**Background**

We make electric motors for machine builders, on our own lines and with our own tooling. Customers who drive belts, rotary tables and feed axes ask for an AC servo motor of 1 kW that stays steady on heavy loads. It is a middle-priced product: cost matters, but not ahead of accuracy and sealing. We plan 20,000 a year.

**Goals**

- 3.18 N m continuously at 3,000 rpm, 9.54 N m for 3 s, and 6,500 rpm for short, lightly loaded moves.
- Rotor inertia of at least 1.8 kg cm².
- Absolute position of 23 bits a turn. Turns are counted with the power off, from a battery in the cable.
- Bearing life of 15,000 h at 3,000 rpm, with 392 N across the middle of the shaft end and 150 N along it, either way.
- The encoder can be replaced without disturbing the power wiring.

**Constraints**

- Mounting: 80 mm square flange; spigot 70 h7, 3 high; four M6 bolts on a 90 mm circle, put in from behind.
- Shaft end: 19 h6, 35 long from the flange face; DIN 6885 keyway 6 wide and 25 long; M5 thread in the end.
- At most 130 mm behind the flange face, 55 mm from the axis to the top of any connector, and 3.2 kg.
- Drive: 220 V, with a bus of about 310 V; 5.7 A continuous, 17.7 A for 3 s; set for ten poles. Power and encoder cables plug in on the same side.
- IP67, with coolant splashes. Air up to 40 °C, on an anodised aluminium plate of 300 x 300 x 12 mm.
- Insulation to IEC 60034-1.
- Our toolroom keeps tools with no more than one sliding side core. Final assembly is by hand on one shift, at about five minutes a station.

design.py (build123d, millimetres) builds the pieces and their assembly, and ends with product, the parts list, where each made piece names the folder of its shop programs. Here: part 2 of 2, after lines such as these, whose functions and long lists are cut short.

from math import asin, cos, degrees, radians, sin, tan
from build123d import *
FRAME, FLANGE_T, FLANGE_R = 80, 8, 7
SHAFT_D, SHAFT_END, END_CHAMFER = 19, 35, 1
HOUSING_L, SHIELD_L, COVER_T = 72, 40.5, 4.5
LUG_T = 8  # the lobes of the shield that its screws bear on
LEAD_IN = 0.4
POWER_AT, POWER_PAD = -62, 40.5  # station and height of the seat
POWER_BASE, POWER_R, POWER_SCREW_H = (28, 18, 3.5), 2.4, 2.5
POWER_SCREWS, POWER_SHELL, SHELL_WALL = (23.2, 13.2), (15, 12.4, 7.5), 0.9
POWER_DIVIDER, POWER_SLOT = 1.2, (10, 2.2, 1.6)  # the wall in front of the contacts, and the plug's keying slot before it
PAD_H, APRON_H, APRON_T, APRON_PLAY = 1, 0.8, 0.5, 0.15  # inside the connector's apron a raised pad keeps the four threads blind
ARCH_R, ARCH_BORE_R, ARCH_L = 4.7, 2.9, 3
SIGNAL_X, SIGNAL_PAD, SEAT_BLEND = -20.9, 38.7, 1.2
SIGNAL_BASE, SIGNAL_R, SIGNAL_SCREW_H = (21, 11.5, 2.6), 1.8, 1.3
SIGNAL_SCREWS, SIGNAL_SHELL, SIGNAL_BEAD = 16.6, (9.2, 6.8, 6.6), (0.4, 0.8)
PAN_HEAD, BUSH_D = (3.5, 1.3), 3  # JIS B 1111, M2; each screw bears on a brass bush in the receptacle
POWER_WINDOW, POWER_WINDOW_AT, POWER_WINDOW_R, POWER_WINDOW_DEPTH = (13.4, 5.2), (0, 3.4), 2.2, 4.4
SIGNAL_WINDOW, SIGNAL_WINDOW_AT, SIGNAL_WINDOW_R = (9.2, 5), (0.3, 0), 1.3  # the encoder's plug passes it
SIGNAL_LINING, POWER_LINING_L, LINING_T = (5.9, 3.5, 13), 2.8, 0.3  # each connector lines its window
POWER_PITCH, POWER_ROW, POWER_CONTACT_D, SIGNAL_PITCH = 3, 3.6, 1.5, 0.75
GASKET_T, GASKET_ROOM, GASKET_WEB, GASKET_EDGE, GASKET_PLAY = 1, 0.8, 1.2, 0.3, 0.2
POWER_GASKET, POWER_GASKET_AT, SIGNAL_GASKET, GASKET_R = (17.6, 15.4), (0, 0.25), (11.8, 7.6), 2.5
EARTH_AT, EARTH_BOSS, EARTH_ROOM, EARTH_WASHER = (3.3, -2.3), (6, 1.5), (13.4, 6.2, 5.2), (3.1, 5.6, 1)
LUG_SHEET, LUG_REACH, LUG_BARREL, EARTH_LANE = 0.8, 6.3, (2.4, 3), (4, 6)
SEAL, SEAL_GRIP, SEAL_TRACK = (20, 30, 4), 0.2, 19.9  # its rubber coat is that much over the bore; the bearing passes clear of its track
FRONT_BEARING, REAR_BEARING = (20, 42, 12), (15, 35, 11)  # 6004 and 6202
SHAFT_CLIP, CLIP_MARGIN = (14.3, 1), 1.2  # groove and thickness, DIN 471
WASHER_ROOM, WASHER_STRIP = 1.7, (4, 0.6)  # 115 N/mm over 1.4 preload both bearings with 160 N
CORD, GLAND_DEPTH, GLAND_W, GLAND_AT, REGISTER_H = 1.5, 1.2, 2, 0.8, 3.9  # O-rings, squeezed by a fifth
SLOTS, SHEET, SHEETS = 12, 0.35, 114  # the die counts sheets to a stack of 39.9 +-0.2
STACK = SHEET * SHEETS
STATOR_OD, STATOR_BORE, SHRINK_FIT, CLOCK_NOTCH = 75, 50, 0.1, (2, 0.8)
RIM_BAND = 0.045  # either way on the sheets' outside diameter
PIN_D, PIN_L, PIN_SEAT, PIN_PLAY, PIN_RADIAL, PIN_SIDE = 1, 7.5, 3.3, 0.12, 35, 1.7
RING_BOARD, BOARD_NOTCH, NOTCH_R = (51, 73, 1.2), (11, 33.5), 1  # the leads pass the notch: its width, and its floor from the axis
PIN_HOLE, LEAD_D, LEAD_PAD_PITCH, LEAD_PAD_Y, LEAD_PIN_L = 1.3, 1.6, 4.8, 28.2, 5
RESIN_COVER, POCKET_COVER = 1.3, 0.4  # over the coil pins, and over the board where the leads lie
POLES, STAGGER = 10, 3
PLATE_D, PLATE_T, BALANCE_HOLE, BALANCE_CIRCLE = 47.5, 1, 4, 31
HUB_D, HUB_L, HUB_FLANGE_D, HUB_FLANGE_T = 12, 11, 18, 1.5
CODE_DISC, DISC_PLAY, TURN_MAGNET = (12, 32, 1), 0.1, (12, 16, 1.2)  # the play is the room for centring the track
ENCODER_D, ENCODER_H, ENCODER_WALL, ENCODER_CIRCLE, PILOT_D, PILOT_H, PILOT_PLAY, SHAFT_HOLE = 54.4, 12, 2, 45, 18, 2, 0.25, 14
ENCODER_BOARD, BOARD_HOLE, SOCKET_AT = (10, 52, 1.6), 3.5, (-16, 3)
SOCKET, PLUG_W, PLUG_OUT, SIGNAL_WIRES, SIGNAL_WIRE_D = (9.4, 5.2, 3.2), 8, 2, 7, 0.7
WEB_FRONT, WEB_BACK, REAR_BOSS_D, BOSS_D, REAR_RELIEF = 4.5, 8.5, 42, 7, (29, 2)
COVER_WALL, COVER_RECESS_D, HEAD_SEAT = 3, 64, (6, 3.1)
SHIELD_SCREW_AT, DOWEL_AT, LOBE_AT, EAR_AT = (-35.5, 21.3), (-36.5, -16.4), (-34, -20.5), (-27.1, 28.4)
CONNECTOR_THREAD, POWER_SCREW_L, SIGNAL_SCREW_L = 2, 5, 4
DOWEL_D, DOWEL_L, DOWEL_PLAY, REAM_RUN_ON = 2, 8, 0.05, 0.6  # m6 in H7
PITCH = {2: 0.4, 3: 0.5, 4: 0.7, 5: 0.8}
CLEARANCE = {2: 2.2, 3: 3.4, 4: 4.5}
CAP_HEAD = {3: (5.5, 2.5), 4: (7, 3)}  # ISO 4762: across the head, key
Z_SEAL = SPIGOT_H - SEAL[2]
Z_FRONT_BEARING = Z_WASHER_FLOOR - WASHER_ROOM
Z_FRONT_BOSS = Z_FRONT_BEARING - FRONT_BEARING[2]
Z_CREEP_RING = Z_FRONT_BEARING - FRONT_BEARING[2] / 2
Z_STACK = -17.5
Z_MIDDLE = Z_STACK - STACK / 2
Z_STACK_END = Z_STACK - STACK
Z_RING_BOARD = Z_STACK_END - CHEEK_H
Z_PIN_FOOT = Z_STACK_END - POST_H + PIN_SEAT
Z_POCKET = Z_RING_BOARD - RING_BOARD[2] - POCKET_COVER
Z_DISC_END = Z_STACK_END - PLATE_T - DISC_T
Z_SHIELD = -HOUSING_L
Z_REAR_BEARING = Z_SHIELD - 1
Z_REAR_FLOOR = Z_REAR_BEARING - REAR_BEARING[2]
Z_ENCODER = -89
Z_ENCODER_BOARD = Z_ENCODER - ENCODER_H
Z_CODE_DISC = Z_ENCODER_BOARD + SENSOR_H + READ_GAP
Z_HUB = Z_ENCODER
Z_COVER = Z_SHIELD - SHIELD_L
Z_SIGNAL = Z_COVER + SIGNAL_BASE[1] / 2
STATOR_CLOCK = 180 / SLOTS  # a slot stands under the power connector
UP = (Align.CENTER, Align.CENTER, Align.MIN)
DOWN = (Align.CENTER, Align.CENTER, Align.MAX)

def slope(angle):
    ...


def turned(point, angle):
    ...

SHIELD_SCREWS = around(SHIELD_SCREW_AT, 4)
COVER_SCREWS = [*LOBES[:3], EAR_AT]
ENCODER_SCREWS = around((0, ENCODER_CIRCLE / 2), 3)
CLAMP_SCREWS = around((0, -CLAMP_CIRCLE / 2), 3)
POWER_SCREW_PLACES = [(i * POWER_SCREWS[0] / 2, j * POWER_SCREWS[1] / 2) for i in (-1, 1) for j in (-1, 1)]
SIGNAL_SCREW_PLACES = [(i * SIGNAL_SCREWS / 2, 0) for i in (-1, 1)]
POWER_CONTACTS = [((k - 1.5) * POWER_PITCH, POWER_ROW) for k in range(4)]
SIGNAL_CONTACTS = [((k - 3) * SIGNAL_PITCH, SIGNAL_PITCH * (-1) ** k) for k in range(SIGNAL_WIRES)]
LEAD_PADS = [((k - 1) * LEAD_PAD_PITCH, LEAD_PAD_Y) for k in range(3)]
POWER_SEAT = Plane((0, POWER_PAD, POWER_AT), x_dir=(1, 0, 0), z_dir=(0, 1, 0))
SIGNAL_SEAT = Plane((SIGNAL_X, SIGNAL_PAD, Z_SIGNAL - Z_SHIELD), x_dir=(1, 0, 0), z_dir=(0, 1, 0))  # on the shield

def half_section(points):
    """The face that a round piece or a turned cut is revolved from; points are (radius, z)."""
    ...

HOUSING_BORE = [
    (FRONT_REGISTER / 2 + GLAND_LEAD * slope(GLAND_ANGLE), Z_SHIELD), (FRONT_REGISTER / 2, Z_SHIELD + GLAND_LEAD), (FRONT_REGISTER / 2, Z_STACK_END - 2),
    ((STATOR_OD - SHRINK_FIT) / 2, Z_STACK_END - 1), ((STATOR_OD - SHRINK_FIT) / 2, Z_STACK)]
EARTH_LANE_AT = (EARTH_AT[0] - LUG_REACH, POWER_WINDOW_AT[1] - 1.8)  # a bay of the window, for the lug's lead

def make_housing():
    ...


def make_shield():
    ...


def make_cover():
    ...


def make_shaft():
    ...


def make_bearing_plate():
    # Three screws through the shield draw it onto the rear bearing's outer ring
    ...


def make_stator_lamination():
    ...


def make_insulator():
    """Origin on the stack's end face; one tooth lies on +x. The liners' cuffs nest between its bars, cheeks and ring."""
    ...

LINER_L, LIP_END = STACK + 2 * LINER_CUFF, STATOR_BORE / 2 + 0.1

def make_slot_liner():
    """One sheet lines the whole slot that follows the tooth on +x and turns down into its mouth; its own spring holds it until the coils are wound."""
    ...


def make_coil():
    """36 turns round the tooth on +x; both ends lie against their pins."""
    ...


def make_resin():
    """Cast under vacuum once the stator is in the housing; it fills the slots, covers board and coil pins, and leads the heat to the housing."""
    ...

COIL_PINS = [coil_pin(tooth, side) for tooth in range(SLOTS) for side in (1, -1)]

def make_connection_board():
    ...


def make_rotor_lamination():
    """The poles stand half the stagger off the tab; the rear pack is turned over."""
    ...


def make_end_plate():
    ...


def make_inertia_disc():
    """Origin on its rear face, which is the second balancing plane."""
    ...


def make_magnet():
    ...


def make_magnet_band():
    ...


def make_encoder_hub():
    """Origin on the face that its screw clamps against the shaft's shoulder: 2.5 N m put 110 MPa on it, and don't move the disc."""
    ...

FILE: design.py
def make_encoder_body():
    """A cup that keeps dust and grease off the disc; origin on its foot, open toward +z. A lip centres the board."""
    rim, seat, pilot, lean = ENCODER_D / 2, ENCODER_BOARD[1] / 2 + 0.1, (PILOT_D - PILOT_PLAY) / 2, ENCODER_H * slope(1)
    wall = rim - ENCODER_WALL
    with BuildPart() as body:
        revolve(half_section([
            (SHAFT_HOLE / 2, -PILOT_H), (pilot - LEAD_IN, -PILOT_H), (pilot, LEAD_IN - PILOT_H), (pilot, 0), (rim + lean, 0), (rim, ENCODER_H + 1),
            (seat + 0.05, ENCODER_H + 1), (seat, ENCODER_H), (wall, ENCODER_H), (wall - lean, ENCODER_WALL + 0.8), (wall - lean - 0.8, ENCODER_WALL),
            (SHAFT_HOLE / 2 + 0.1, ENCODER_WALL)]), Axis.Z)
        with BuildSketch(Plane.XY.offset(1)):
            with Locations(*ENCODER_SCREWS):
                Circle(BOSS_D / 2)
        extrude(amount=ENCODER_H - 1, taper=1)
        with Locations(*ENCODER_SCREWS):
            Cone(CLEARANCE[3] / 2 - 0.05, CLEARANCE[3] / 2 + 0.1, ENCODER_H, align=UP, mode=Mode.SUBTRACT)
    return body.part


def make_encoder_board():
    with BuildPart() as board:
        with BuildSketch():
            Circle(ENCODER_BOARD[1] / 2)
            Circle(ENCODER_BOARD[0] / 2, mode=Mode.SUBTRACT)
            with Locations(*ENCODER_SCREWS):
                Circle(BOARD_HOLE / 2, mode=Mode.SUBTRACT)
        extrude(amount=ENCODER_BOARD[2])
    return board.part


# ======== Gaskets, drawn before they are squeezed

def gasket_plan(size, play=0):
    """A gasket's outline; with play, its groove's."""
    with BuildSketch() as frame:
        RectangleRounded(size[0] + 2 * play, size[1] + 2 * play, GASKET_R + play)
        RectangleRounded(*[side - 2 * (GASKET_WEB + play) for side in size], GASKET_R - GASKET_WEB - play, mode=Mode.SUBTRACT)
    return frame.sketch


def gasket(size):
    plan = gasket_plan(size)
    with BuildPart() as bead:
        extrude(plan, amount=GASKET_T)
        fillet(bead.edges().filter_by(Plane.XY), GASKET_EDGE)
    return bead.part


def make_power_gasket():
    return gasket(POWER_GASKET)


def make_signal_gasket():
    return gasket(SIGNAL_GASKET)


# ======== Bought parts

POWER_TAIL, POWER_CONTACT_L, SIGNAL_TAIL, SIGNAL_CONTACT_L = 1.8, 4.2, -1, 6  # where the contacts begin above their seats


def make_power_connector():
    """Origin on its seat; -y is the motor's front."""
    (width, length, height), top, groove = POWER_BASE, POWER_SHELL[2], gasket_plan(POWER_GASKET, GASKET_PLAY)
    inside, lining = [side - 2 * SHELL_WALL for side in POWER_SHELL[:2]], [side - 2 * APRON_PLAY for side in POWER_WINDOW]
    with BuildPart() as connector:
        with BuildSketch():
            RectangleRounded(width, length, POWER_R)
        extrude(amount=height)
        with BuildSketch(Plane.XY.offset(height)):
            RectangleRounded(*POWER_SHELL[:2], 1.6)
        extrude(amount=top - height)
        with BuildSketch(Plane.XZ.offset(length / 2)):
            with Locations((0, top - ARCH_R)):
                Circle(ARCH_R)
            split(bisect_by=Plane.XZ.offset(-1), keep=Keep.BOTTOM)
        extrude(amount=-ARCH_L)
        with BuildSketch(Plane.XZ.offset(length / 2 - 1)):
            with Locations((0, top - ARCH_R)):
                Circle(ARCH_R + 0.1)
                Circle(ARCH_R - 0.5, mode=Mode.SUBTRACT)
            split(bisect_by=Plane.XZ.offset(-height), keep=Keep.BOTTOM)
        extrude(amount=-0.8, mode=Mode.SUBTRACT)
        with BuildSketch(Plane.XZ.offset(length / 2)):
            with Locations((0, height - 0.3)):
                Circle(ARCH_BORE_R)
            split(bisect_by=Plane.XZ.offset(-height), keep=Keep.BOTTOM)
        extrude(amount=-ARCH_L, mode=Mode.SUBTRACT)
        with BuildSketch(Plane.XY.offset(top)):
            RectangleRounded(*inside, 0.8)
        extrude(amount=-0.5, mode=Mode.SUBTRACT)
        with BuildSketch(Plane.XY.offset(top)):
            with Locations((0, inside[1] / 2)):
                RectangleRounded(inside[0], inside[1] / 2 - POWER_DIVIDER - SHELL_WALL / 2, 0.8, align=(Align.CENTER, Align.MAX))
        extrude(amount=height - top, mode=Mode.SUBTRACT)
        with Locations((0, POWER_DIVIDER - SHELL_WALL / 2, top)):
            Box(*POWER_SLOT, align=(Align.CENTER, Align.MAX, Align.MAX), mode=Mode.SUBTRACT)
        with Locations((0, POWER_ROW, height)):
            with GridLocations(POWER_PITCH, 0, 3, 1):
                Box(0.5, inside[1] / 2 - POWER_DIVIDER, 2, align=UP)  # barriers between the contacts
        with BuildSketch(Plane.XY.offset(POWER_SCREW_H)):
            with Locations(*[(x * (1 + 2 / abs(x)), y * (1 + 2 / abs(y))) for x, y in POWER_SCREW_PLACES]):
                RectangleRounded(8.2, 8.2, 2.1)
        extrude(amount=height, mode=Mode.SUBTRACT)
        with Locations(*POWER_SCREW_PLACES):
            Cylinder(BUSH_D / 2, height, align=UP, mode=Mode.SUBTRACT)
        with Locations(*[(side * POWER_SCREWS[0] / 2, 0, height) for side in (-1, 1)]):
            Cylinder(0.9, 3, align=DOWN, mode=Mode.SUBTRACT)  # for the mating plug's screws
        with BuildSketch():
            with Locations(POWER_GASKET_AT):
                add(groove)
            with Locations(POWER_WINDOW_AT):
                RectangleRounded(*[side - 2 * LINING_T for side in lining], POWER_WINDOW_R - APRON_PLAY - LINING_T)
            with Locations(EARTH_LANE_AT):
                SlotOverall(*EARTH_LANE[::-1], rotation=90)
        extrude(amount=GASKET_ROOM, mode=Mode.SUBTRACT)
        with BuildSketch():
            with Locations((0, EARTH_AT[1])):
                RectangleRounded(*EARTH_ROOM[:2], 1.5)
        extrude(amount=EARTH_ROOM[2], mode=Mode.SUBTRACT)
        with Locations((EARTH_LANE_AT[0], EARTH_LANE_AT[1] + 0.4)):
            Box(LEAD_D + 0.4, EARTH_LANE[0], POWER_TAIL, align=(Align.CENTER, Align.MAX, Align.MIN), mode=Mode.SUBTRACT)
        with BuildSketch():
            RectangleRounded(width, length, POWER_R)
            with Locations((0, POWER_R)):
                RectangleRounded(width - 2 * APRON_T, length + 2 * (POWER_R - APRON_T), POWER_R - APRON_T, mode=Mode.SUBTRACT)
        extrude(amount=-APRON_H)
        with BuildSketch():
            with Locations(POWER_WINDOW_AT):
                RectangleRounded(*lining, POWER_WINDOW_R - APRON_PLAY)
                RectangleRounded(*[side - 2 * LINING_T for side in lining], POWER_WINDOW_R - APRON_PLAY - LINING_T, mode=Mode.SUBTRACT)
                Rectangle(lining[0] - 2 * POWER_WINDOW_R + 1.6, lining[1], align=(Align.CENTER, Align.MAX), mode=Mode.SUBTRACT)
        extrude(amount=-POWER_LINING_L)
        with Locations(*POWER_CONTACTS):
            Cylinder(POWER_CONTACT_D / 2, top, align=UP, mode=Mode.SUBTRACT)
            Cylinder(LEAD_D / 2 + 0.1, POWER_TAIL, align=UP, mode=Mode.SUBTRACT)
    return connector.part


def make_signal_connector():
    """Origin on its seat."""
    (width, length, height), top = SIGNAL_BASE, SIGNAL_SHELL[2]
    with BuildPart() as connector:
        with BuildSketch():
            RectangleRounded(width, length, SIGNAL_R)
        extrude(amount=height)
        with BuildSketch(Plane.XY.offset(height)):
            RectangleRounded(*[side + 2 * SIGNAL_BEAD[0] for side in SIGNAL_SHELL[:2]], 1.2 + SIGNAL_BEAD[0])
        extrude(amount=SIGNAL_BEAD[1])
        fillet(connector.edges().group_by(Axis.Z)[-1], SIGNAL_BEAD[0] - 0.05)
        with BuildSketch(Plane.XY.offset(height)):
            RectangleRounded(*SIGNAL_SHELL[:2], 1.2)
        extrude(amount=top - height)
        with BuildSketch(Plane.XY.offset(height)):
            RectangleRounded(SIGNAL_SHELL[0] - 1.6, SIGNAL_SHELL[1] - 1.6, 0.5)
            with Locations((0, SIGNAL_SHELL[1] / 2 - 1)):
                Rectangle(1.2, 1, mode=Mode.SUBTRACT)  # key
        extrude(amount=top - height, mode=Mode.SUBTRACT)
        with BuildSketch(Plane.XY.offset(SIGNAL_SCREW_H)):
            with Locations(*[(x * (1 + 2 / abs(x)), y) for x, y in SIGNAL_SCREW_PLACES]):
                SlotCenterToCenter(4, PAN_HEAD[0] + 0.3)
        extrude(amount=height, mode=Mode.SUBTRACT)
        with Locations(*SIGNAL_SCREW_PLACES):
            Cylinder(BUSH_D / 2, height, align=UP, mode=Mode.SUBTRACT)
        with Locations((0, 0, height)):
            with GridLocations(SIGNAL_SCREWS, length - 3.8, 2, 2):
                Cylinder(0.9, 2, align=DOWN, mode=Mode.SUBTRACT)  # for the mating plug's screws and pegs
        with BuildSketch():
            with Locations(SIGNAL_WINDOW_AT):
                RectangleRounded(*[side + 2 * GASKET_PLAY for side in SIGNAL_GASKET], GASKET_R + GASKET_PLAY)
        extrude(amount=GASKET_ROOM, mode=Mode.SUBTRACT)
        with BuildSketch(Plane.XY.offset(GASKET_ROOM)):
            RectangleRounded(*SIGNAL_LINING[:2], 1.3)
            RectangleRounded(SIGNAL_LINING[0] - 2 * LINING_T, SIGNAL_LINING[1] - 2 * LINING_T, 0.9, mode=Mode.SUBTRACT)
        extrude(amount=-SIGNAL_LINING[2])
        with Locations(*SIGNAL_CONTACTS):
            Cylinder(0.25, top, align=UP, mode=Mode.SUBTRACT)
    return connector.part


def pin(d, length, tip):
    with BuildPart() as rod:
        Cylinder(d / 2, length, align=UP)
        chamfer(rod.edges().filter_by(GeomType.CIRCLE), tip)
    return rod.part


def ring(bore, outside, width):
    with BuildPart() as plain:
        revolve(half_section([(bore / 2, 0), (outside / 2, 0), (outside / 2, width), (bore / 2, width)]), Axis.Z)
    return plain.part


def ball_track(size, play=0):
    """The room that a bearing's balls sweep."""
    with BuildPart() as track:
        with Locations((0, 0, size[2] / 2)):
            Torus((size[0] + size[1]) / 4, 0.15 * (size[1] - size[0]) + play)
    return track.part


def inner_ring(size, land):
    plain, raceway = ring(size[0], land, size[2]), ball_track(size, 0.01)
    with BuildPart() as inner:
        add(plain)
        add(raceway, mode=Mode.SUBTRACT)
    return inner.part


def outer_ring(size, land):
    """With the balls and both seals, which lie 0.3 below the faces."""
    r, lip, outside, width, balls = land / 2 + 0.1, size[1] / 2 - 2.6, size[1] / 2, size[2], ball_track(size)
    with BuildPart() as outer:
        revolve(half_section([(r, 0.3), (lip, 0.3), (lip, 0), (outside, 0), (outside, width), (lip, width), (lip, width - 0.3), (r, width - 0.3)]), Axis.Z)
        add(balls)
    return outer.part


def make_oil_seal():
    """Its open side, with the lip and the garter spring, faces outward."""
    lip, outside, width = SEAL_TRACK / 2, (SEAL[1] + SEAL_GRIP) / 2, SEAL[2]
    with BuildPart() as seal:
        revolve(half_section([
            (lip + 0.6, 0), (outside - 0.4, 0), (outside, 0.4), (outside, width - 0.3), (outside - 0.3, width), (outside - 1.8, width), (outside - 1.8, 1.2),
            (lip + 1.5, 1.2), (lip + 1.5, width - 0.3), (lip + 0.3, width - 0.3), (lip, width - 1), (lip, width - 1.4), (lip + 0.6, 1.2)]), Axis.Z)
        with Locations((0, 0, width - 1.4)):
            Torus(lip + 1.7, 0.55)
    return seal.part


def o_ring(bore):
    with BuildPart() as cord:
        Torus((bore + CORD) / 2, CORD / 2)
    return cord.part


def circlip(groove, thickness, depth, eye):
    lugs = [turned((groove / 2 + depth * 0.75, 0), 90 + side * degrees(1.7 * eye / (groove / 2))) for side in (-1, 1)]
    with BuildPart() as clip:
        with BuildSketch():
            Circle(groove / 2 + depth)
            Circle(groove / 2, mode=Mode.SUBTRACT)
            with Locations(*lugs):
                Circle(depth * 0.7)
                Circle(eye / 2, mode=Mode.SUBTRACT)
            Rectangle(1.2 * eye, groove, align=(Align.CENTER, Align.MIN), mode=Mode.SUBTRACT)
        extrude(amount=thickness)
    return clip.part


def make_wave_washer():
    """Three waves, 3.1 high when free; drawn as fitted, 0.1 into the bearing and into the floor of the seat."""
    (width, strip), outside = WASHER_STRIP, FRONT_BEARING[1] / 2 - 0.3
    wave = (WASHER_ROOM + 0.2 - strip) / 2
    rims = [Edge.make_spline([Vector(*turned((r, 0), a), wave * (1 + cos(radians(3 * a))) - 0.1) for a in range(0, 360, 15)], periodic=True) for r in (outside - width, outside)]
    with BuildPart() as washer:
        extrude(Face.make_surface_from_curves(*rims), amount=strip, dir=(0, 0, 1))
    return washer.part


def cap_screw(d, length):
    head, key = CAP_HEAD[d]
    with BuildPart() as screw:
        revolve(half_section([(0, d), (head / 2 - 0.09 * d, d), (head / 2, 0.9 * d), (head / 2, 0), (d / 2, 0), (d / 2, 0.12 * d - length), (0.38 * d, -length), (0, -length)]), Axis.Z)
        with BuildSketch(Plane.XY.offset(d)):
            RegularPolygon(key / 2, 6, major_radius=False)
        extrude(amount=-0.55 * d, mode=Mode.SUBTRACT)
    return screw.part


def make_button_screw():
    """ISO 7380, M3 x 6."""
    with BuildPart() as screw:
        revolve(half_section([(0, 1.65), (1.15, 1.65), (2.6, 0.66), (2.85, 0.25), (2.85, 0), (1.5, 0), (1.5, -5.64), (1.15, -6), (0, -6)]), Axis.Z)
        with BuildSketch(Plane.XY.offset(1.65)):
            RegularPolygon(1, 6, major_radius=False)
        extrude(amount=-1, mode=Mode.SUBTRACT)
    return screw.part


def pan_screw(length):
    (head, high), r = PAN_HEAD, CONNECTOR_THREAD / 2
    with BuildPart() as screw:
        revolve(half_section([(0, high), (head / 2, high), (head / 2, 0), (r, 0), (r, 0.25 - length), (r - 0.25, -length), (0, -length)]), Axis.Z)
        fillet(screw.edges().group_by(Axis.Z)[-1], 0.4 * high)
        with BuildSketch(Plane.XY.offset(high)):
            for angle in (0, 90):
                Rectangle(0.6 * head, 0.5, rotation=angle)
        extrude(amount=-0.75 * high, mode=Mode.SUBTRACT)
    return screw.part


def make_earth_lug():
    """A flag terminal; origin under its eye, the barrel lies along y."""
    (barrel, length), eye = LUG_BARREL, EARTH_WASHER[1] / 2
    with BuildPart() as lug:
        with BuildSketch():
            Circle(eye)
            Rectangle(LUG_REACH, length - 0.5, align=(Align.MAX, Align.MAX))
            Circle(1.6, mode=Mode.SUBTRACT)
        extrude(amount=LUG_SHEET)
        with BuildSketch(Plane.XZ.offset(-0.2)):
            with Locations((-LUG_REACH, 0)):
                Circle(barrel / 2)
        extrude(amount=length)
    return lug.part


def make_encoder_socket():
    """Stands on the board, its mouth toward +y."""
    width, depth, height = SOCKET
    with BuildPart() as socket:
        Box(width, depth, height, align=UP)
        with Locations((0, 0.6, 0.5)):
            Box(width - 1.6, depth - 1.2, height - 1, align=UP, mode=Mode.SUBTRACT)
        with Locations((2, 0.6, height - 0.5)):
            Box(1, depth - 1.2, 0.25, align=UP, mode=Mode.SUBTRACT)
    return socket.part


def make_encoder_plug():
    """Drawn about the socket's origin, with the rib that keys it."""
    width, depth, height = SOCKET
    with BuildPart() as plug:
        with Locations((0, 0.6, 0.5)):
            Box(width - 1.6, depth - 1.2, height - 1, align=UP)
        with Locations((2, 0.6, height - 0.5)):
            Box(0.9, depth - 1.2, 0.2, align=UP)
        with Locations((0, (depth + PLUG_OUT) / 2, 0.2)):
            Box(PLUG_W, PLUG_OUT, height - 0.5, align=UP)
    return plug.part


if __name__ == "__main__":
    # The shaft points to +x, and the flange's lower edge is at z = 0.
    MOTOR = Plane((0, 0, FRAME / 2), x_dir=(0, 1, 0), z_dir=(1, 0, 0)).location
    at = lambda z, x=0, y=0: MOTOR * Pos(x, y, z)
    facing_back = lambda z, x=0, y=0: at(z, x, y) * Rot(0, 180, 0)
    on_tooth = lambda k, z: at(z) * Rot(0, 0, 90 + STATOR_CLOCK + 360 * k / SLOTS)
    pole_angle = lambda row, k=0: STAGGER * (row - 0.5) + 360 * k / POLES
    on_pole = lambda row, k=0: at(Z_MIDDLE + (0.5 - row) * STACK / 2) * Rot(0, 0, pole_angle(row, k))
    power_seat, signal_seat = MOTOR * POWER_SEAT.location, at(Z_SHIELD) * SIGNAL_SEAT.location
    earth_point = power_seat * Pos(*EARTH_AT, EARTH_BOSS[1])
    socket_place = facing_back(Z_ENCODER_BOARD - ENCODER_BOARD[2], *SOCKET_AT) * Rot(0, 0, 180)

    stator_lamination, rotor_lamination, insulator, liner, coil = make_stator_lamination(), make_rotor_lamination(), make_insulator(), make_slot_liner(), make_coil()
    magnet, band, end_plate = make_magnet(), make_magnet_band(), make_end_plate()
    solder_pin, lead_pin = pin(PIN_D, PIN_L, 0.25), pin(PIN_D, LEAD_PIN_L, 0.25)
    power_contact, signal_contact = pin(POWER_CONTACT_D, POWER_CONTACT_L, 0.2), pin(0.5, SIGNAL_CONTACT_L, 0.1)
    power_bush, signal_bush = (ring(CLEARANCE[CONNECTOR_THREAD], BUSH_D, height) for height in (POWER_SCREW_H, SIGNAL_SCREW_H))
    shield_screw, cover_screw, encoder_screw, clamp_screw = cap_screw(4, 16), cap_screw(3, 8), cap_screw(3, 20), cap_screw(3, 16)
    power_screw, signal_screw = pan_screw(POWER_SCREW_L), pan_screw(SIGNAL_SCREW_L)

    assembly = Compound(children=[
        at(0) * make_housing(),  # Housing-1
        at(Z_SHIELD) * make_shield(),  # Rear shield-1
        at(Z_COVER) * make_cover(),  # Encoder cover-1
        at(0) * make_shaft(),  # Shaft-1
        *[on_tooth(0, Z_STACK - SHEET * (k + 1)) * stator_lamination for k in range(SHEETS)],  # Stator lamination
        on_tooth(0, Z_STACK) * insulator,  # Insulator-1
        on_tooth(0, Z_STACK_END) * Rot(180, 0, 0) * insulator,  # Insulator-2
        *[on_tooth(k, Z_MIDDLE) * liner for k in range(SLOTS)],  # Slot liner
        *[on_tooth(k, Z_MIDDLE) * coil for k in range(SLOTS)],  # Coil
        *[facing_back(Z_PIN_FOOT, x, y) * solder_pin for x, y in COIL_PINS],  # Coil pin
        *[facing_back(Z_RING_BOARD, x, y) * lead_pin for x, y in LEAD_PADS],  # Lead pin
        at(Z_MIDDLE) * make_resin(),  # Resin-1
        at(Z_RING_BOARD - RING_BOARD[2]) * make_connection_board(),  # Connection board-1
        *[(at(Z_STACK - SHEET * (k + 1)) if k < SHEETS // 2 else at(Z_STACK - SHEET * k) * Rot(180, 0, 0)) * rotor_lamination for k in range(SHEETS)],  # Rotor lamination
        *[on_pole(row, k) * magnet for row in (0, 1) for k in range(POLES)],  # Magnet
        *[on_pole(row) * band for row in (0, 1)],  # Magnet band
        at(Z_STACK) * end_plate,  # End plate-1
        at(Z_STACK_END - PLATE_T) * end_plate,  # End plate-2
        at(Z_DISC_END) * make_inertia_disc(),  # Inertia disc-1
        at(Z_FRONT_BOSS) * inner_ring(FRONT_BEARING, 27),  # Front bearing inner ring-1
        at(Z_FRONT_BOSS) * outer_ring(FRONT_BEARING, 27),  # Front bearing outer ring-1
        at(Z_REAR_FLOOR) * inner_ring(REAR_BEARING, 21.4),  # Rear bearing inner ring-1
        at(Z_REAR_FLOOR) * outer_ring(REAR_BEARING, 21.4),  # Rear bearing outer ring-1
        at(Z_REAR_BEARING) * make_bearing_plate(),  # Bearing plate-1
        *[facing_back(Z_ENCODER + HEAD_SEAT[1], x, y) * clamp_screw for x, y in CLAMP_SCREWS],  # Bearing plate screw
        at(Z_REAR_FLOOR - SHAFT_CLIP[1]) * circlip(*SHAFT_CLIP, 2.2, 1.7),  # Shaft circlip-1
        at(Z_FRONT_BEARING) * make_wave_washer(),  # Wave washer-1
        at(Z_CREEP_RING) * o_ring(41.5),  # Bearing O-ring-1
        at(Z_SEAL) * make_oil_seal(),  # Oil seal-1
        at(Z_SHIELD + GLAND_AT + GLAND_W / 2) * o_ring(72.5),  # Shield O-ring-1
        at(Z_COVER + GLAND_AT + GLAND_W / 2) * o_ring(68.5),  # Cover O-ring-1
        at(Z_SHIELD - DOWEL_L / 2, *DOWEL_AT) * pin(DOWEL_D, DOWEL_L, 0.2),  # Dowel-1
        *[facing_back(Z_SHIELD - LUG_T, x, y) * shield_screw for x, y in SHIELD_SCREWS],  # Shield screw
        *[facing_back(Z_COVER - COVER_T + HEAD_SEAT[1], x, y) * cover_screw for x, y in COVER_SCREWS],  # Cover screw
        earth_point * make_earth_lug(),  # Earth lug-1
        earth_point * Pos(Z=LUG_SHEET) * ring(*EARTH_WASHER),  # Earth washer-1
        earth_point * Pos(Z=LUG_SHEET + EARTH_WASHER[2]) * make_button_screw(),  # Earth screw-1
        at(Z_HUB) * make_encoder_hub(),  # Encoder hub-1
        at(Z_CODE_DISC) * ring(*CODE_DISC),  # Code disc-1
        facing_back(Z_CODE_DISC) * ring(*TURN_MAGNET),  # Turn magnet-1
        facing_back(Z_HUB - HUB_L) * cap_screw(4, 12),  # Hub screw-1
        facing_back(Z_ENCODER) * make_encoder_body(),  # Encoder body-1
        facing_back(Z_ENCODER_BOARD) * make_encoder_board(),  # Encoder board-1
        *[facing_back(Z_ENCODER_BOARD - ENCODER_BOARD[2], x, y) * encoder_screw for x, y in ENCODER_SCREWS],  # Encoder screw
        socket_place * make_encoder_socket(),  # Encoder socket-1
        socket_place * make_encoder_plug(),  # Encoder plug-1
        power_seat * Pos(*POWER_GASKET_AT) * make_power_gasket(),  # Power gasket-1
        power_seat * make_power_connector(),  # Power connector-1
        *[power_seat * Pos(x, y, POWER_TAIL) * power_contact for x, y in POWER_CONTACTS],  # Power contact
        *[power_seat * Pos(x, y) * power_bush for x, y in POWER_SCREW_PLACES],  # Power connector bush
        *[power_seat * Pos(x, y, POWER_SCREW_H) * power_screw for x, y in POWER_SCREW_PLACES],  # Power connector screw
        signal_seat * Pos(*SIGNAL_WINDOW_AT) * make_signal_gasket(),  # Signal gasket-1
        signal_seat * make_signal_connector(),  # Signal connector-1
        *[signal_seat * Pos(x, y, SIGNAL_TAIL) * signal_contact for x, y in SIGNAL_CONTACTS],  # Signal contact
        *[signal_seat * Pos(x, y) * signal_bush for x, y in SIGNAL_SCREW_PLACES],  # Signal connector bush
        *[signal_seat * Pos(x, y, SIGNAL_SCREW_H) * signal_screw for x, y in SIGNAL_SCREW_PLACES],  # Signal connector screw
    ])

    copies = lambda name, count, first=1: [f"{name}-{k}" for k in range(first, first + count)]
    stator_sheets, rotor_sheets, magnets = copies("Stator lamination", SHEETS), copies("Rotor lamination", SHEETS), copies("Magnet", 2 * POLES)
    packs = rotor_sheets[:SHEETS // 2], rotor_sheets[SHEETS // 2:]
    coils, liners, pins, lead_pins = copies("Coil", SLOTS), copies("Slot liner", SLOTS), copies("Coil pin", 2 * SLOTS), copies("Lead pin", 3)
    FORE, AFT, ABOVE = [1, 0, 0], [-1, 0, 0], [0, 0, 1]

    def put(names, way, travel):
        return {"put": [names] if isinstance(names, str) else names, "from": way, "travel": travel}

    def stacked(sheets):
        return [{"put": sheets[:1]}, *[put(sheet, AFT, 5) for sheet in sheets[1:]]]

    def lead(d, colour, *points):
        """A wire through (place, direction) pairs that are given along the motor's own axes."""
        return {"d": d, "finish": colour, "through": [["stator", [z, x, y + FRAME / 2], [dz, dx, dy]] for (x, y, z), (dx, dy, dz) in points]}

    RISING, FALLING, REARWARD = (0, 1, 0), (0, -1, 0), (0, 0, -1)
    LEAD_BEND, SIGNAL_BEND, EARTH_DIVE = 3 * LEAD_D, 3, 62
    Y_SLIT, Z_LEAD, Z_CONTACTS = BOARD_NOTCH[1] + POCKET_COVER, Z_POCKET - LEAD_D / 2 - 0.1, POWER_AT - POWER_ROW
    phase_leads = [
        lead(LEAD_D, colour, ((x, POWER_PAD + POWER_TAIL, Z_CONTACTS), FALLING), ((x, POWER_PAD, Z_CONTACTS), FALLING),
             ((x + 0.3 * (pad_x - x), Y_SLIT, Z_LEAD), ((pad_x - x) / 8, -1, -0.2)), ((pad_x, pad_y + PIN_D / 2, Z_LEAD - 0.3), ((pad_x - x) / 6, -1, 0)))
        for (x, _), (pad_x, pad_y), colour in zip(POWER_CONTACTS, LEAD_PADS, ("red plastic", "white plastic", "black plastic"))]
    # The earth lead is 50 long, so that the connector lies aside while the lug is screwed on; its loop lies behind the board.
    X_LANE, X_EARTH, Y_LUG, Z_LUG = EARTH_LANE_AT[0], POWER_CONTACTS[3][0], POWER_PAD + EARTH_BOSS[1], POWER_AT - EARTH_AT[1]
    (drop, reach), diving = turned((LEAD_BEND, 0), EARTH_DIVE), (0, *turned((0, -1), -EARTH_DIVE))
    earth_lead = lead(
        LEAD_D, "green plastic", ((X_LANE, Y_LUG, Z_LUG), REARWARD), ((X_LANE, Y_LUG - LEAD_BEND + drop, Z_LUG - reach), diving), ((X_LANE + 0.1, Y_SLIT, Z_LEAD), diving),
        ((X_LANE - 1.7, Y_SLIT - 5, Z_LEAD - 4.7), (0.1, -1, -1.4)), ((X_EARTH - 3.9, Y_SLIT - 8.4, Z_LEAD - 8.5), (1, 0, 0)),
        ((X_EARTH + 1.5, Y_SLIT - 5, Z_LEAD - 4.7), (0.1, 1, 1.1)), ((X_EARTH, Y_SLIT + 0.4, Z_LEAD), (0, 1, 0.45)),
        ((X_EARTH, POWER_PAD, Z_CONTACTS), RISING), ((X_EARTH, POWER_PAD + POWER_TAIL, Z_CONTACTS), RISING))
    # The encoder's harness is 54 long; it turns back on itself behind the board, which leaves slack to draw the plug.
    Y_PLUG, Z_PLUG = SOCKET_AT[1] - SOCKET[1] / 2 - PLUG_OUT, Z_ENCODER_BOARD - ENCODER_BOARD[2] - SOCKET[2] / 2

    signal_wires = [
        lead(SIGNAL_WIRE_D, colour + " plastic",
             ((SOCKET_AT[0] + k - 3, Y_PLUG, Z_PLUG), FALLING), ((SOCKET_AT[0] + k - 3, Y_PLUG - 2, Z_PLUG), FALLING),
             ((SOCKET_AT[0] + k - 3, Y_PLUG - 2 - SIGNAL_BEND, Z_PLUG - SIGNAL_BEND), REARWARD), ((SOCKET_AT[0] + k - 3, Y_PLUG - 2, Z_PLUG - 2 * SIGNAL_BEND), RISING),
             ((SIGNAL_X + x * 0.9, 22, Z_SIGNAL - y), RISING), ((SIGNAL_X + x, SIGNAL_PAD + SIGNAL_TAIL, Z_SIGNAL - y), RISING))
        for k, ((x, y), colour) in enumerate(zip(SIGNAL_CONTACTS, ("grey", "brown", "orange", "purple", "blue", "black", "red")))]

    rear_unit = "deep groove ball bearing 6202-2RS C3, dynamic load rating at least 8,060 N"
    power_unit = "servo motor power receptacle with brass screw bushes and leads, 4 contacts, 250 V 15 A, 20 A for 5 s, 125 C, IP67"
    signal_unit = "servo motor encoder receptacle with brass screw bushes and harness, 7 contacts, 50 V 1 A, 125 C, IP67"
    connector_screw = lambda length: {
        "bought": f"pan head screw JIS B 1111 M2 x {length}, stainless", "material": "stainless steel 304", "finish": "stainless steel",
        "threads": [{"male": True, "d": CONNECTOR_THREAD, "pitch": PITCH[CONNECTOR_THREAD], "from": [0, 0, 0], "to": [0, 0, -length]}]}
    nitrile = {"material": "rubber NBR", "finish": "black rubber"}

    product = {
        "name": "AC servo motor, 1 kW, 80 mm flange",
        "yearly": 20000,
        "pieces": {
            "Housing": {"folder": "housing", "material": "aluminium A380", "finish": "aluminium"},
            "Rear shield": {"folder": "rear_shield", "material": "aluminium A380", "finish": "black paint"},
            "Encoder cover": {"folder": "encoder_cover", "material": "aluminium A380", "finish": "black paint"},
            "Shaft": {"folder": "shaft", "material": "alloy steel 42CrMo4", "finish": "steel"},
            "Bearing plate": {"folder": "bearing_plate", "material": "mild steel S235", "finish": "zinc steel"},
            "Stator lamination": {"folder": "stator_lamination", "material": "electrical steel M270-35A", "finish": "steel"},
            "Rotor lamination": {"folder": "rotor_lamination", "material": "electrical steel M270-35A", "finish": "steel"},
            "Insulator": {"folder": "insulator", "material": "PBT-GF30 V0", "finish": "black plastic"},
            "Slot liner": {"folder": "slot_liner", "material": "PET", "finish": "white plastic", "flexible": True},  # a class F laminate on a PET core
            "Connection board": {"folder": "connection_board", "material": "FR4", "finish": "green plastic"},
            "End plate": {"folder": "end_plate", "material": "stainless steel 304", "finish": "stainless steel"},
            "Inertia disc": {"folder": "inertia_disc", "material": "free-cutting steel 11SMnPb30", "finish": "steel"},
            "Encoder hub": {"folder": "encoder_hub", "material": "stainless steel 303", "finish": "stainless steel"},
            "Encoder body": {"folder": "encoder_body", "material": "PPS-GF40", "finish": "black plastic"},
            "Encoder board": {"folder": "encoder_board", "material": "FR4", "finish": "green plastic"},
            "Power gasket": {"folder": "power_gasket", **nitrile},
            "Signal gasket": {"folder": "signal_gasket", **nitrile},
            "Coil": {"bought": "enamelled copper wire 0.77, grade 2, class H, 4.1 m wound on the tooth", "material": "copper", "finish": "copper", "grams": 17.5},
            "Resin": {"bought": "epoxy potting resin, silica filled, class F", "material": "resin", "finish": "black plastic", "grams": 70},
            "Coil pin": {"bought": "solder pin 1 x 7.5, tinned brass", "material": "brass", "finish": "tin"},
            "Lead pin": {"bought": "solder pin 1 x 5, tinned brass", "material": "brass", "finish": "tin"},
            "Magnet": {"bought": "NdFeB N45SH arc magnet, nickel plated", "material": "steel", "finish": "nickel", "grams": 7.3},
            "Magnet band": {"bought": "aramid tape 14 x 0.15, wound wet with epoxy", "material": "fabric", "finish": "#c9a227 plastic", "grams": 0.4},
            "Front bearing inner ring": {"bought": "BEARING 6004"},
            "Front bearing outer ring": {"bought": "BEARING 6004"},
            # The rear one has the larger clearance, as both its rings are pressed; rated at 7,650 N it would last only 13,900 h
            "Rear bearing inner ring": {"bought": rear_unit, "material": "steel", "finish": "steel"},
            "Rear bearing outer ring": {"bought": rear_unit, "material": "steel", "finish": "steel"},
            "Bearing plate screw": {"bought": "ISO4762 M3x16"},
            "Shaft circlip": {"bought": "circlip DIN 471 15 x 1", "material": "spring steel", "finish": "blackened steel", "flexible": True},
            "Wave washer": {"bought": "bearing preload wave washer 41.4 x 33.4 x 0.6, 3.1 free, 160 N at 1.7", "material": "spring steel", "finish": "blackened steel", "flexible": True},
            "Bearing O-ring": {"bought": "ORING 41.5x1.5"},
            "Oil seal": {"bought": "radial shaft seal 20 x 30 x 4, FKM", "material": "rubber FKM", "finish": "#5c5c5c rubber", "grams": 3},  # with a steel case and garter spring
            # Both are stretched by 2.5% in their grooves, and are drawn so
            "Shield O-ring": {"bought": "O-ring 71 x 1.5, NBR 70", **nitrile},
            "Cover O-ring": {"bought": "O-ring 67 x 1.5, NBR 70", **nitrile},
            "Dowel": {"bought": "ISO2338 2x8"},
            "Shield screw": {"bought": "ISO4762 M4x16", "finish": "blackened steel"},
            "Cover screw": {"bought": "ISO4762 M3x8", "finish": "blackened steel"},
            "Earth lug": {"bought": "flag ring terminal M3 for 0.75 mm2, tinned", "material": "copper", "finish": "tin"},
            "Earth washer": {"bought": "spring washer DIN 7980 M3", "material": "spring steel", "finish": "zinc steel"},  # captive on its screw
            "Earth screw": {"bought": "ISO7380 M3x6"},
            "Code disc": {"bought": "reflective glass code disc 32 x 12 x 1", "material": "glass", "finish": "chrome"},
            "Turn magnet": {"bought": "ring magnet 16 x 12 x 1.2, NdFeB N35SH, two poles", "material": "steel", "finish": "nickel"},
            "Hub screw": {"bought": "ISO4762 M4x12"},
            "Encoder screw": {"bought": "ISO4762 M3x20"},
            "Encoder socket": {"bought": "Samtec Micro Mate T1M-07-F-SH-L socket, 7 pins, gold, 125 C", "material": "PPS-GF40", "finish": "white plastic"},
            "Encoder plug": {"bought": "Samtec Micro Mate ISS1-07-L plug, 7 pins, gold, 125 C", "material": "PA6-GF30 V0", "finish": "white plastic"},
            "Power connector": {"bought": power_unit, "material": "PA6-GF30 V0", "finish": "black plastic"},
            "Power contact": {"bought": power_unit, "material": "brass", "finish": "gold"},
            "Power connector bush": {"bought": power_unit, "material": "brass", "finish": "nickel"},
            "Power connector screw": connector_screw(POWER_SCREW_L),
            "Signal connector": {"bought": signal_unit, "material": "PA6-GF30 V0", "finish": "black plastic"},
            "Signal contact": {"bought": signal_unit, "material": "brass", "finish": "gold"},
            "Signal connector bush": {"bought": signal_unit, "material": "brass", "finish": "nickel"},
            "Signal connector screw": connector_screw(SIGNAL_SCREW_L),
        },
        "bodies": {
            "stator": ["Housing-1"],
            "rotor": ["Shaft-1", *rotor_sheets, *magnets, *copies("Magnet band", 2), *copies("End plate", 2), "Inertia disc-1", "Front bearing inner ring-1",
                      "Rear bearing inner ring-1", "Shaft circlip-1", "Encoder hub-1", "Code disc-1", "Turn magnet-1", "Hub screw-1"],
        },
        "joins": [
            *[[a, b, "glue"] for sheets in (stator_sheets, *packs) for a, b in zip(sheets, sheets[1:])],  # dots of adhesive, cured under pressure on a mandrel
            *[[sheet, "Housing-1", "press"] for sheet in stator_sheets],  # the warm housing shrinks on
            *[[name, "Shaft-1", "press"] for name in (*rotor_sheets, *copies("End plate", 2), "Inertia disc-1")],  # on the knurl
            # Insulators and liners lie under the coils, the insulators on pegs, until the resin bonds them to the whole stack
            ["Insulator-1", stator_sheets[0], "glue"], ["Insulator-2", stator_sheets[-1], "glue"],
            *[[name, stator_sheets[SHEETS // 2], "glue"] for name in liners],
            *[[name, "Resin-1", "glue"] for name in coils],
            *[[name, "Insulator-2", "glue"] for name in pins],  # set in epoxy, all at once from a plate that holds their tips; a press fit would craze the posts
            *[[coils[k // 2], name, "solder"] for k, name in enumerate(pins)],
            *[[name, "Connection board-1", "solder"] for name in (*pins, *lead_pins)],
            *[[name, packs[k // POLES][SHEETS // 4], "magnet"] for k, name in enumerate(magnets)],
            *[[f"Magnet band-{k // POLES + 1}", name, "glue"] for k, name in enumerate(magnets)],
            ["Front bearing inner ring-1", "Shaft-1", "press"], ["Rear bearing inner ring-1", "Shaft-1", "press"],
            ["Rear bearing outer ring-1", "Rear shield-1", "press"], ["Shaft circlip-1", "Shaft-1", "snap"],
            ["Oil seal-1", "Housing-1", "press"],
            ["Dowel-1", "Rear shield-1", "press"],  # a tap-in fit; two blind holes trap it
            ["Code disc-1", "Encoder hub-1", "glue"], ["Turn magnet-1", "Encoder hub-1", "glue"],
            ["Encoder socket-1", "Encoder board-1", "solder"],
            ["Encoder plug-1", "Encoder socket-1", "press"],  # a latch that a finger undoes once the cover is off
            # All screws but the earth screw go in with a medium thread-locker
        ],
        # Both bands lie evenly about the stator's shrink fit, which must stay tight in the hot housing
        "tolerances": {
            "Housing": {"features": [{"at": [0, -HOUSING_BORE[-1][0], Z_MIDDLE], "size": "JS7"}]},
            "Stator lamination": {"features": [{"at": [STATOR_OD / 2, 0, SHEET / 2], "size": [-RIM_BAND, RIM_BAND]}]},
        },
        "joints": [{"name": "shaft", "type": "hinge", "on": "stator", "moves": "rotor", "at": [0, 0, FRAME / 2], "axis": FORE}],
        # The whole wound stator drives all twenty magnets; 3,000 rpm rated, and 6,500 with the field weakened
        "drives": [{"joint": "shaft", "by": [stator_sheets[SHEETS // 4], "Magnet-1"], "rated": 3.18, "peak": 9.54, "speed": 3000 * 6, "brake": False}],
        # Power: three phases from the servo drive (220 V AC, 5.7 A, 17.7 A peak for 3 s) on contacts 1 to 3 of the power connector;
        #   the red, white and black leads (0.75 mm2, PTFE) take U, V and W to the lead pins of the connection board, which links the coils in star.
        #   The peak warms the leads by about 10 K.
        # Earth: contact 4, by the green lead to the lug and its own screw on bare metal of the housing.
        # Encoder: 5 V at 0.1 A from the drive, 3.6 V at 30 uA from the battery in the cable, an RS-485 pair and the screen on the signal connector;
        #   seven wires take them to the plug on the encoder board, which makes its own 3.3 V.
        # The motor has no brake and no fan; the drive has the overload cut-out, and its stop input takes the torque off.
        #   The encoder's controller reports its own temperature, and the drive trips at 120 C.
        "cables": [*phase_leads, earth_lead, *signal_wires],
        "order": [
            {"group": "board with pins", "steps": [{"put": ["Connection board-1"]}, put(lead_pins, AFT, 10)]},
            {"group": "wound stator", "steps": [
                *stacked(stator_sheets),
                put(liners, AFT, LINER_L + 5), put("Insulator-1", FORE, 10), put("Insulator-2", AFT, 10), put(pins, AFT, 10),
                {"put": coils, "in_place": "wound"},
                put("@board with pins", AFT, 10)]},
            {"group": "front pack", "steps": stacked(packs[0])},
            {"group": "rear pack", "steps": stacked(packs[1])},
            {"group": "shield", "steps": [{"put": ["Rear shield-1"]}, put("Dowel-1", FORE, 10), put("Shield O-ring-1", FORE, 10)]},
            {"group": "rotor", "steps": [
                {"put": ["Shaft-1"]},
                put("End plate-1", AFT, 85), put("@front pack", AFT, 85), put("@rear pack", AFT, 65), put("End plate-2", AFT, 45), put("Inertia disc-1", AFT, 45),
                # The magnets go on after all pressing, with 0.2 of room at each end; the banded rotor is magnetised, and balanced in two planes to G2.5.
                *[put(name, [0, *turned((1, 0), pole_angle(k // POLES, k))], 10) for k, name in enumerate(magnets)],
                {"put": copies("Magnet band", 2), "in_place": "wound"},
                put(["Front bearing inner ring-1", "Front bearing outer ring-1"], FORE, 55),
                put("Bearing plate-1", AFT, 30), put(["Rear bearing inner ring-1", "Rear bearing outer ring-1"], AFT, 30), put("Shaft circlip-1", AFT, 15),
                # The warm shield slips over the rear bearing.
                put("@shield", AFT, 35), put(copies("Bearing plate screw", 3), AFT, 45)]},
            {"group": "board", "steps": [{"put": ["Encoder board-1"]}, put("Encoder socket-1", AFT, 10)]},
            {"group": "cover", "steps": [{"put": ["Encoder cover-1"]}, put("Cover O-ring-1", FORE, 10)]},
            {"put": ["Housing-1"]},
            # The heat of shrinking and curing comes before any bearing or seal; a mandrel and a plug keep bore, window and threads free of resin.
            put("@wound stator", AFT, 65), {"put": ["Resin-1"], "in_place": "poured"},
            # The power connector comes with its four leads. They go down the window, and the three phases are soldered from the open rear.
            put("Power gasket-1", ABOVE, 10), put("Earth lug-1", ABOVE, 10), put("Earth washer-1", ABOVE, 10), put("Earth screw-1", ABOVE, 15),
            put(["Power connector-1", *copies("Power contact", 4), *copies("Power connector bush", 4)], ABOVE, 15), put(copies("Power connector screw", 4), ABOVE, 15),
            put("Wave washer-1", AFT, 75), put("Bearing O-ring-1", AFT, 70),
            put("@rotor", AFT, 115), put(copies("Shield screw", 4), AFT, 55), put("Oil seal-1", FORE, 45),
            # The disc is centred on the turning shaft under a microscope, to 0.003, and its glue is set by ultraviolet light.
            put("Encoder body-1", AFT, 30), put("Encoder hub-1", AFT, 30), put("Hub screw-1", AFT, 30), put("Code disc-1", AFT, 20), put("Turn magnet-1", AFT, 20),
            # The board is nudged within its play to the sensor's best signal, and screwed down; a run against a master encoder stores what error is left.
            put("@board", AFT, 20), put(copies("Encoder screw", 3), AFT, 35),
            # The encoder's connector comes with its harness, whose plug goes down the window first.
            put("Signal gasket-1", ABOVE, 10),
            {"put": ["Encoder plug-1"], "path": [[0, 0, -5], [-4, 0, 0], [0, SIGNAL_X + SIGNAL_WINDOW_AT[0] - SOCKET_AT[0], 20], [Z_SIGNAL - Z_PLUG + 4, 0, 0], [0, 0, 35]]},
            put(["Signal connector-1", *copies("Signal contact", SIGNAL_WIRES), *copies("Signal connector bush", 2)], ABOVE, 20), put(copies("Signal connector screw", 2), ABOVE, 15),
            put("@cover", AFT, 10), put(copies("Cover screw", 4), AFT, 15),
        ],
        "show": [{"move": {"shaft": 90}, "seconds": 0.8}, {"move": {"shaft": -90}, "seconds": 1}, {"move": {"shaft": 1080}, "seconds": 2.4, "steady": True}, {"move": {"shaft": 0}, "seconds": 1.8}],
        "stands": False, "mounted": ["Housing-1"], "part_of": "servo axis of a machine or robot",
        "spec": {"grams": 2800, "size": [SHAFT_END - Z_COVER + COVER_T, FRAME, 88], "volts": 220, "watts": 1000, "ip": 67,
                 "mates": [["Housing-1", "PCD 90"], ["Shaft-1", "M5"]],
                 "loads": [{"on": "Shaft-1", "newtons": 392, "way": [0, 0, -1], "at": [SHAFT_END / 2, 0, FRAME / 2]},
                           {"on": "Shaft-1", "newtons": 150, "way": AFT, "at": [SHAFT_END, 0, FRAME / 2 + 6]}, {"joint": "shaft", "newton_metres": 9.54}]},
    }
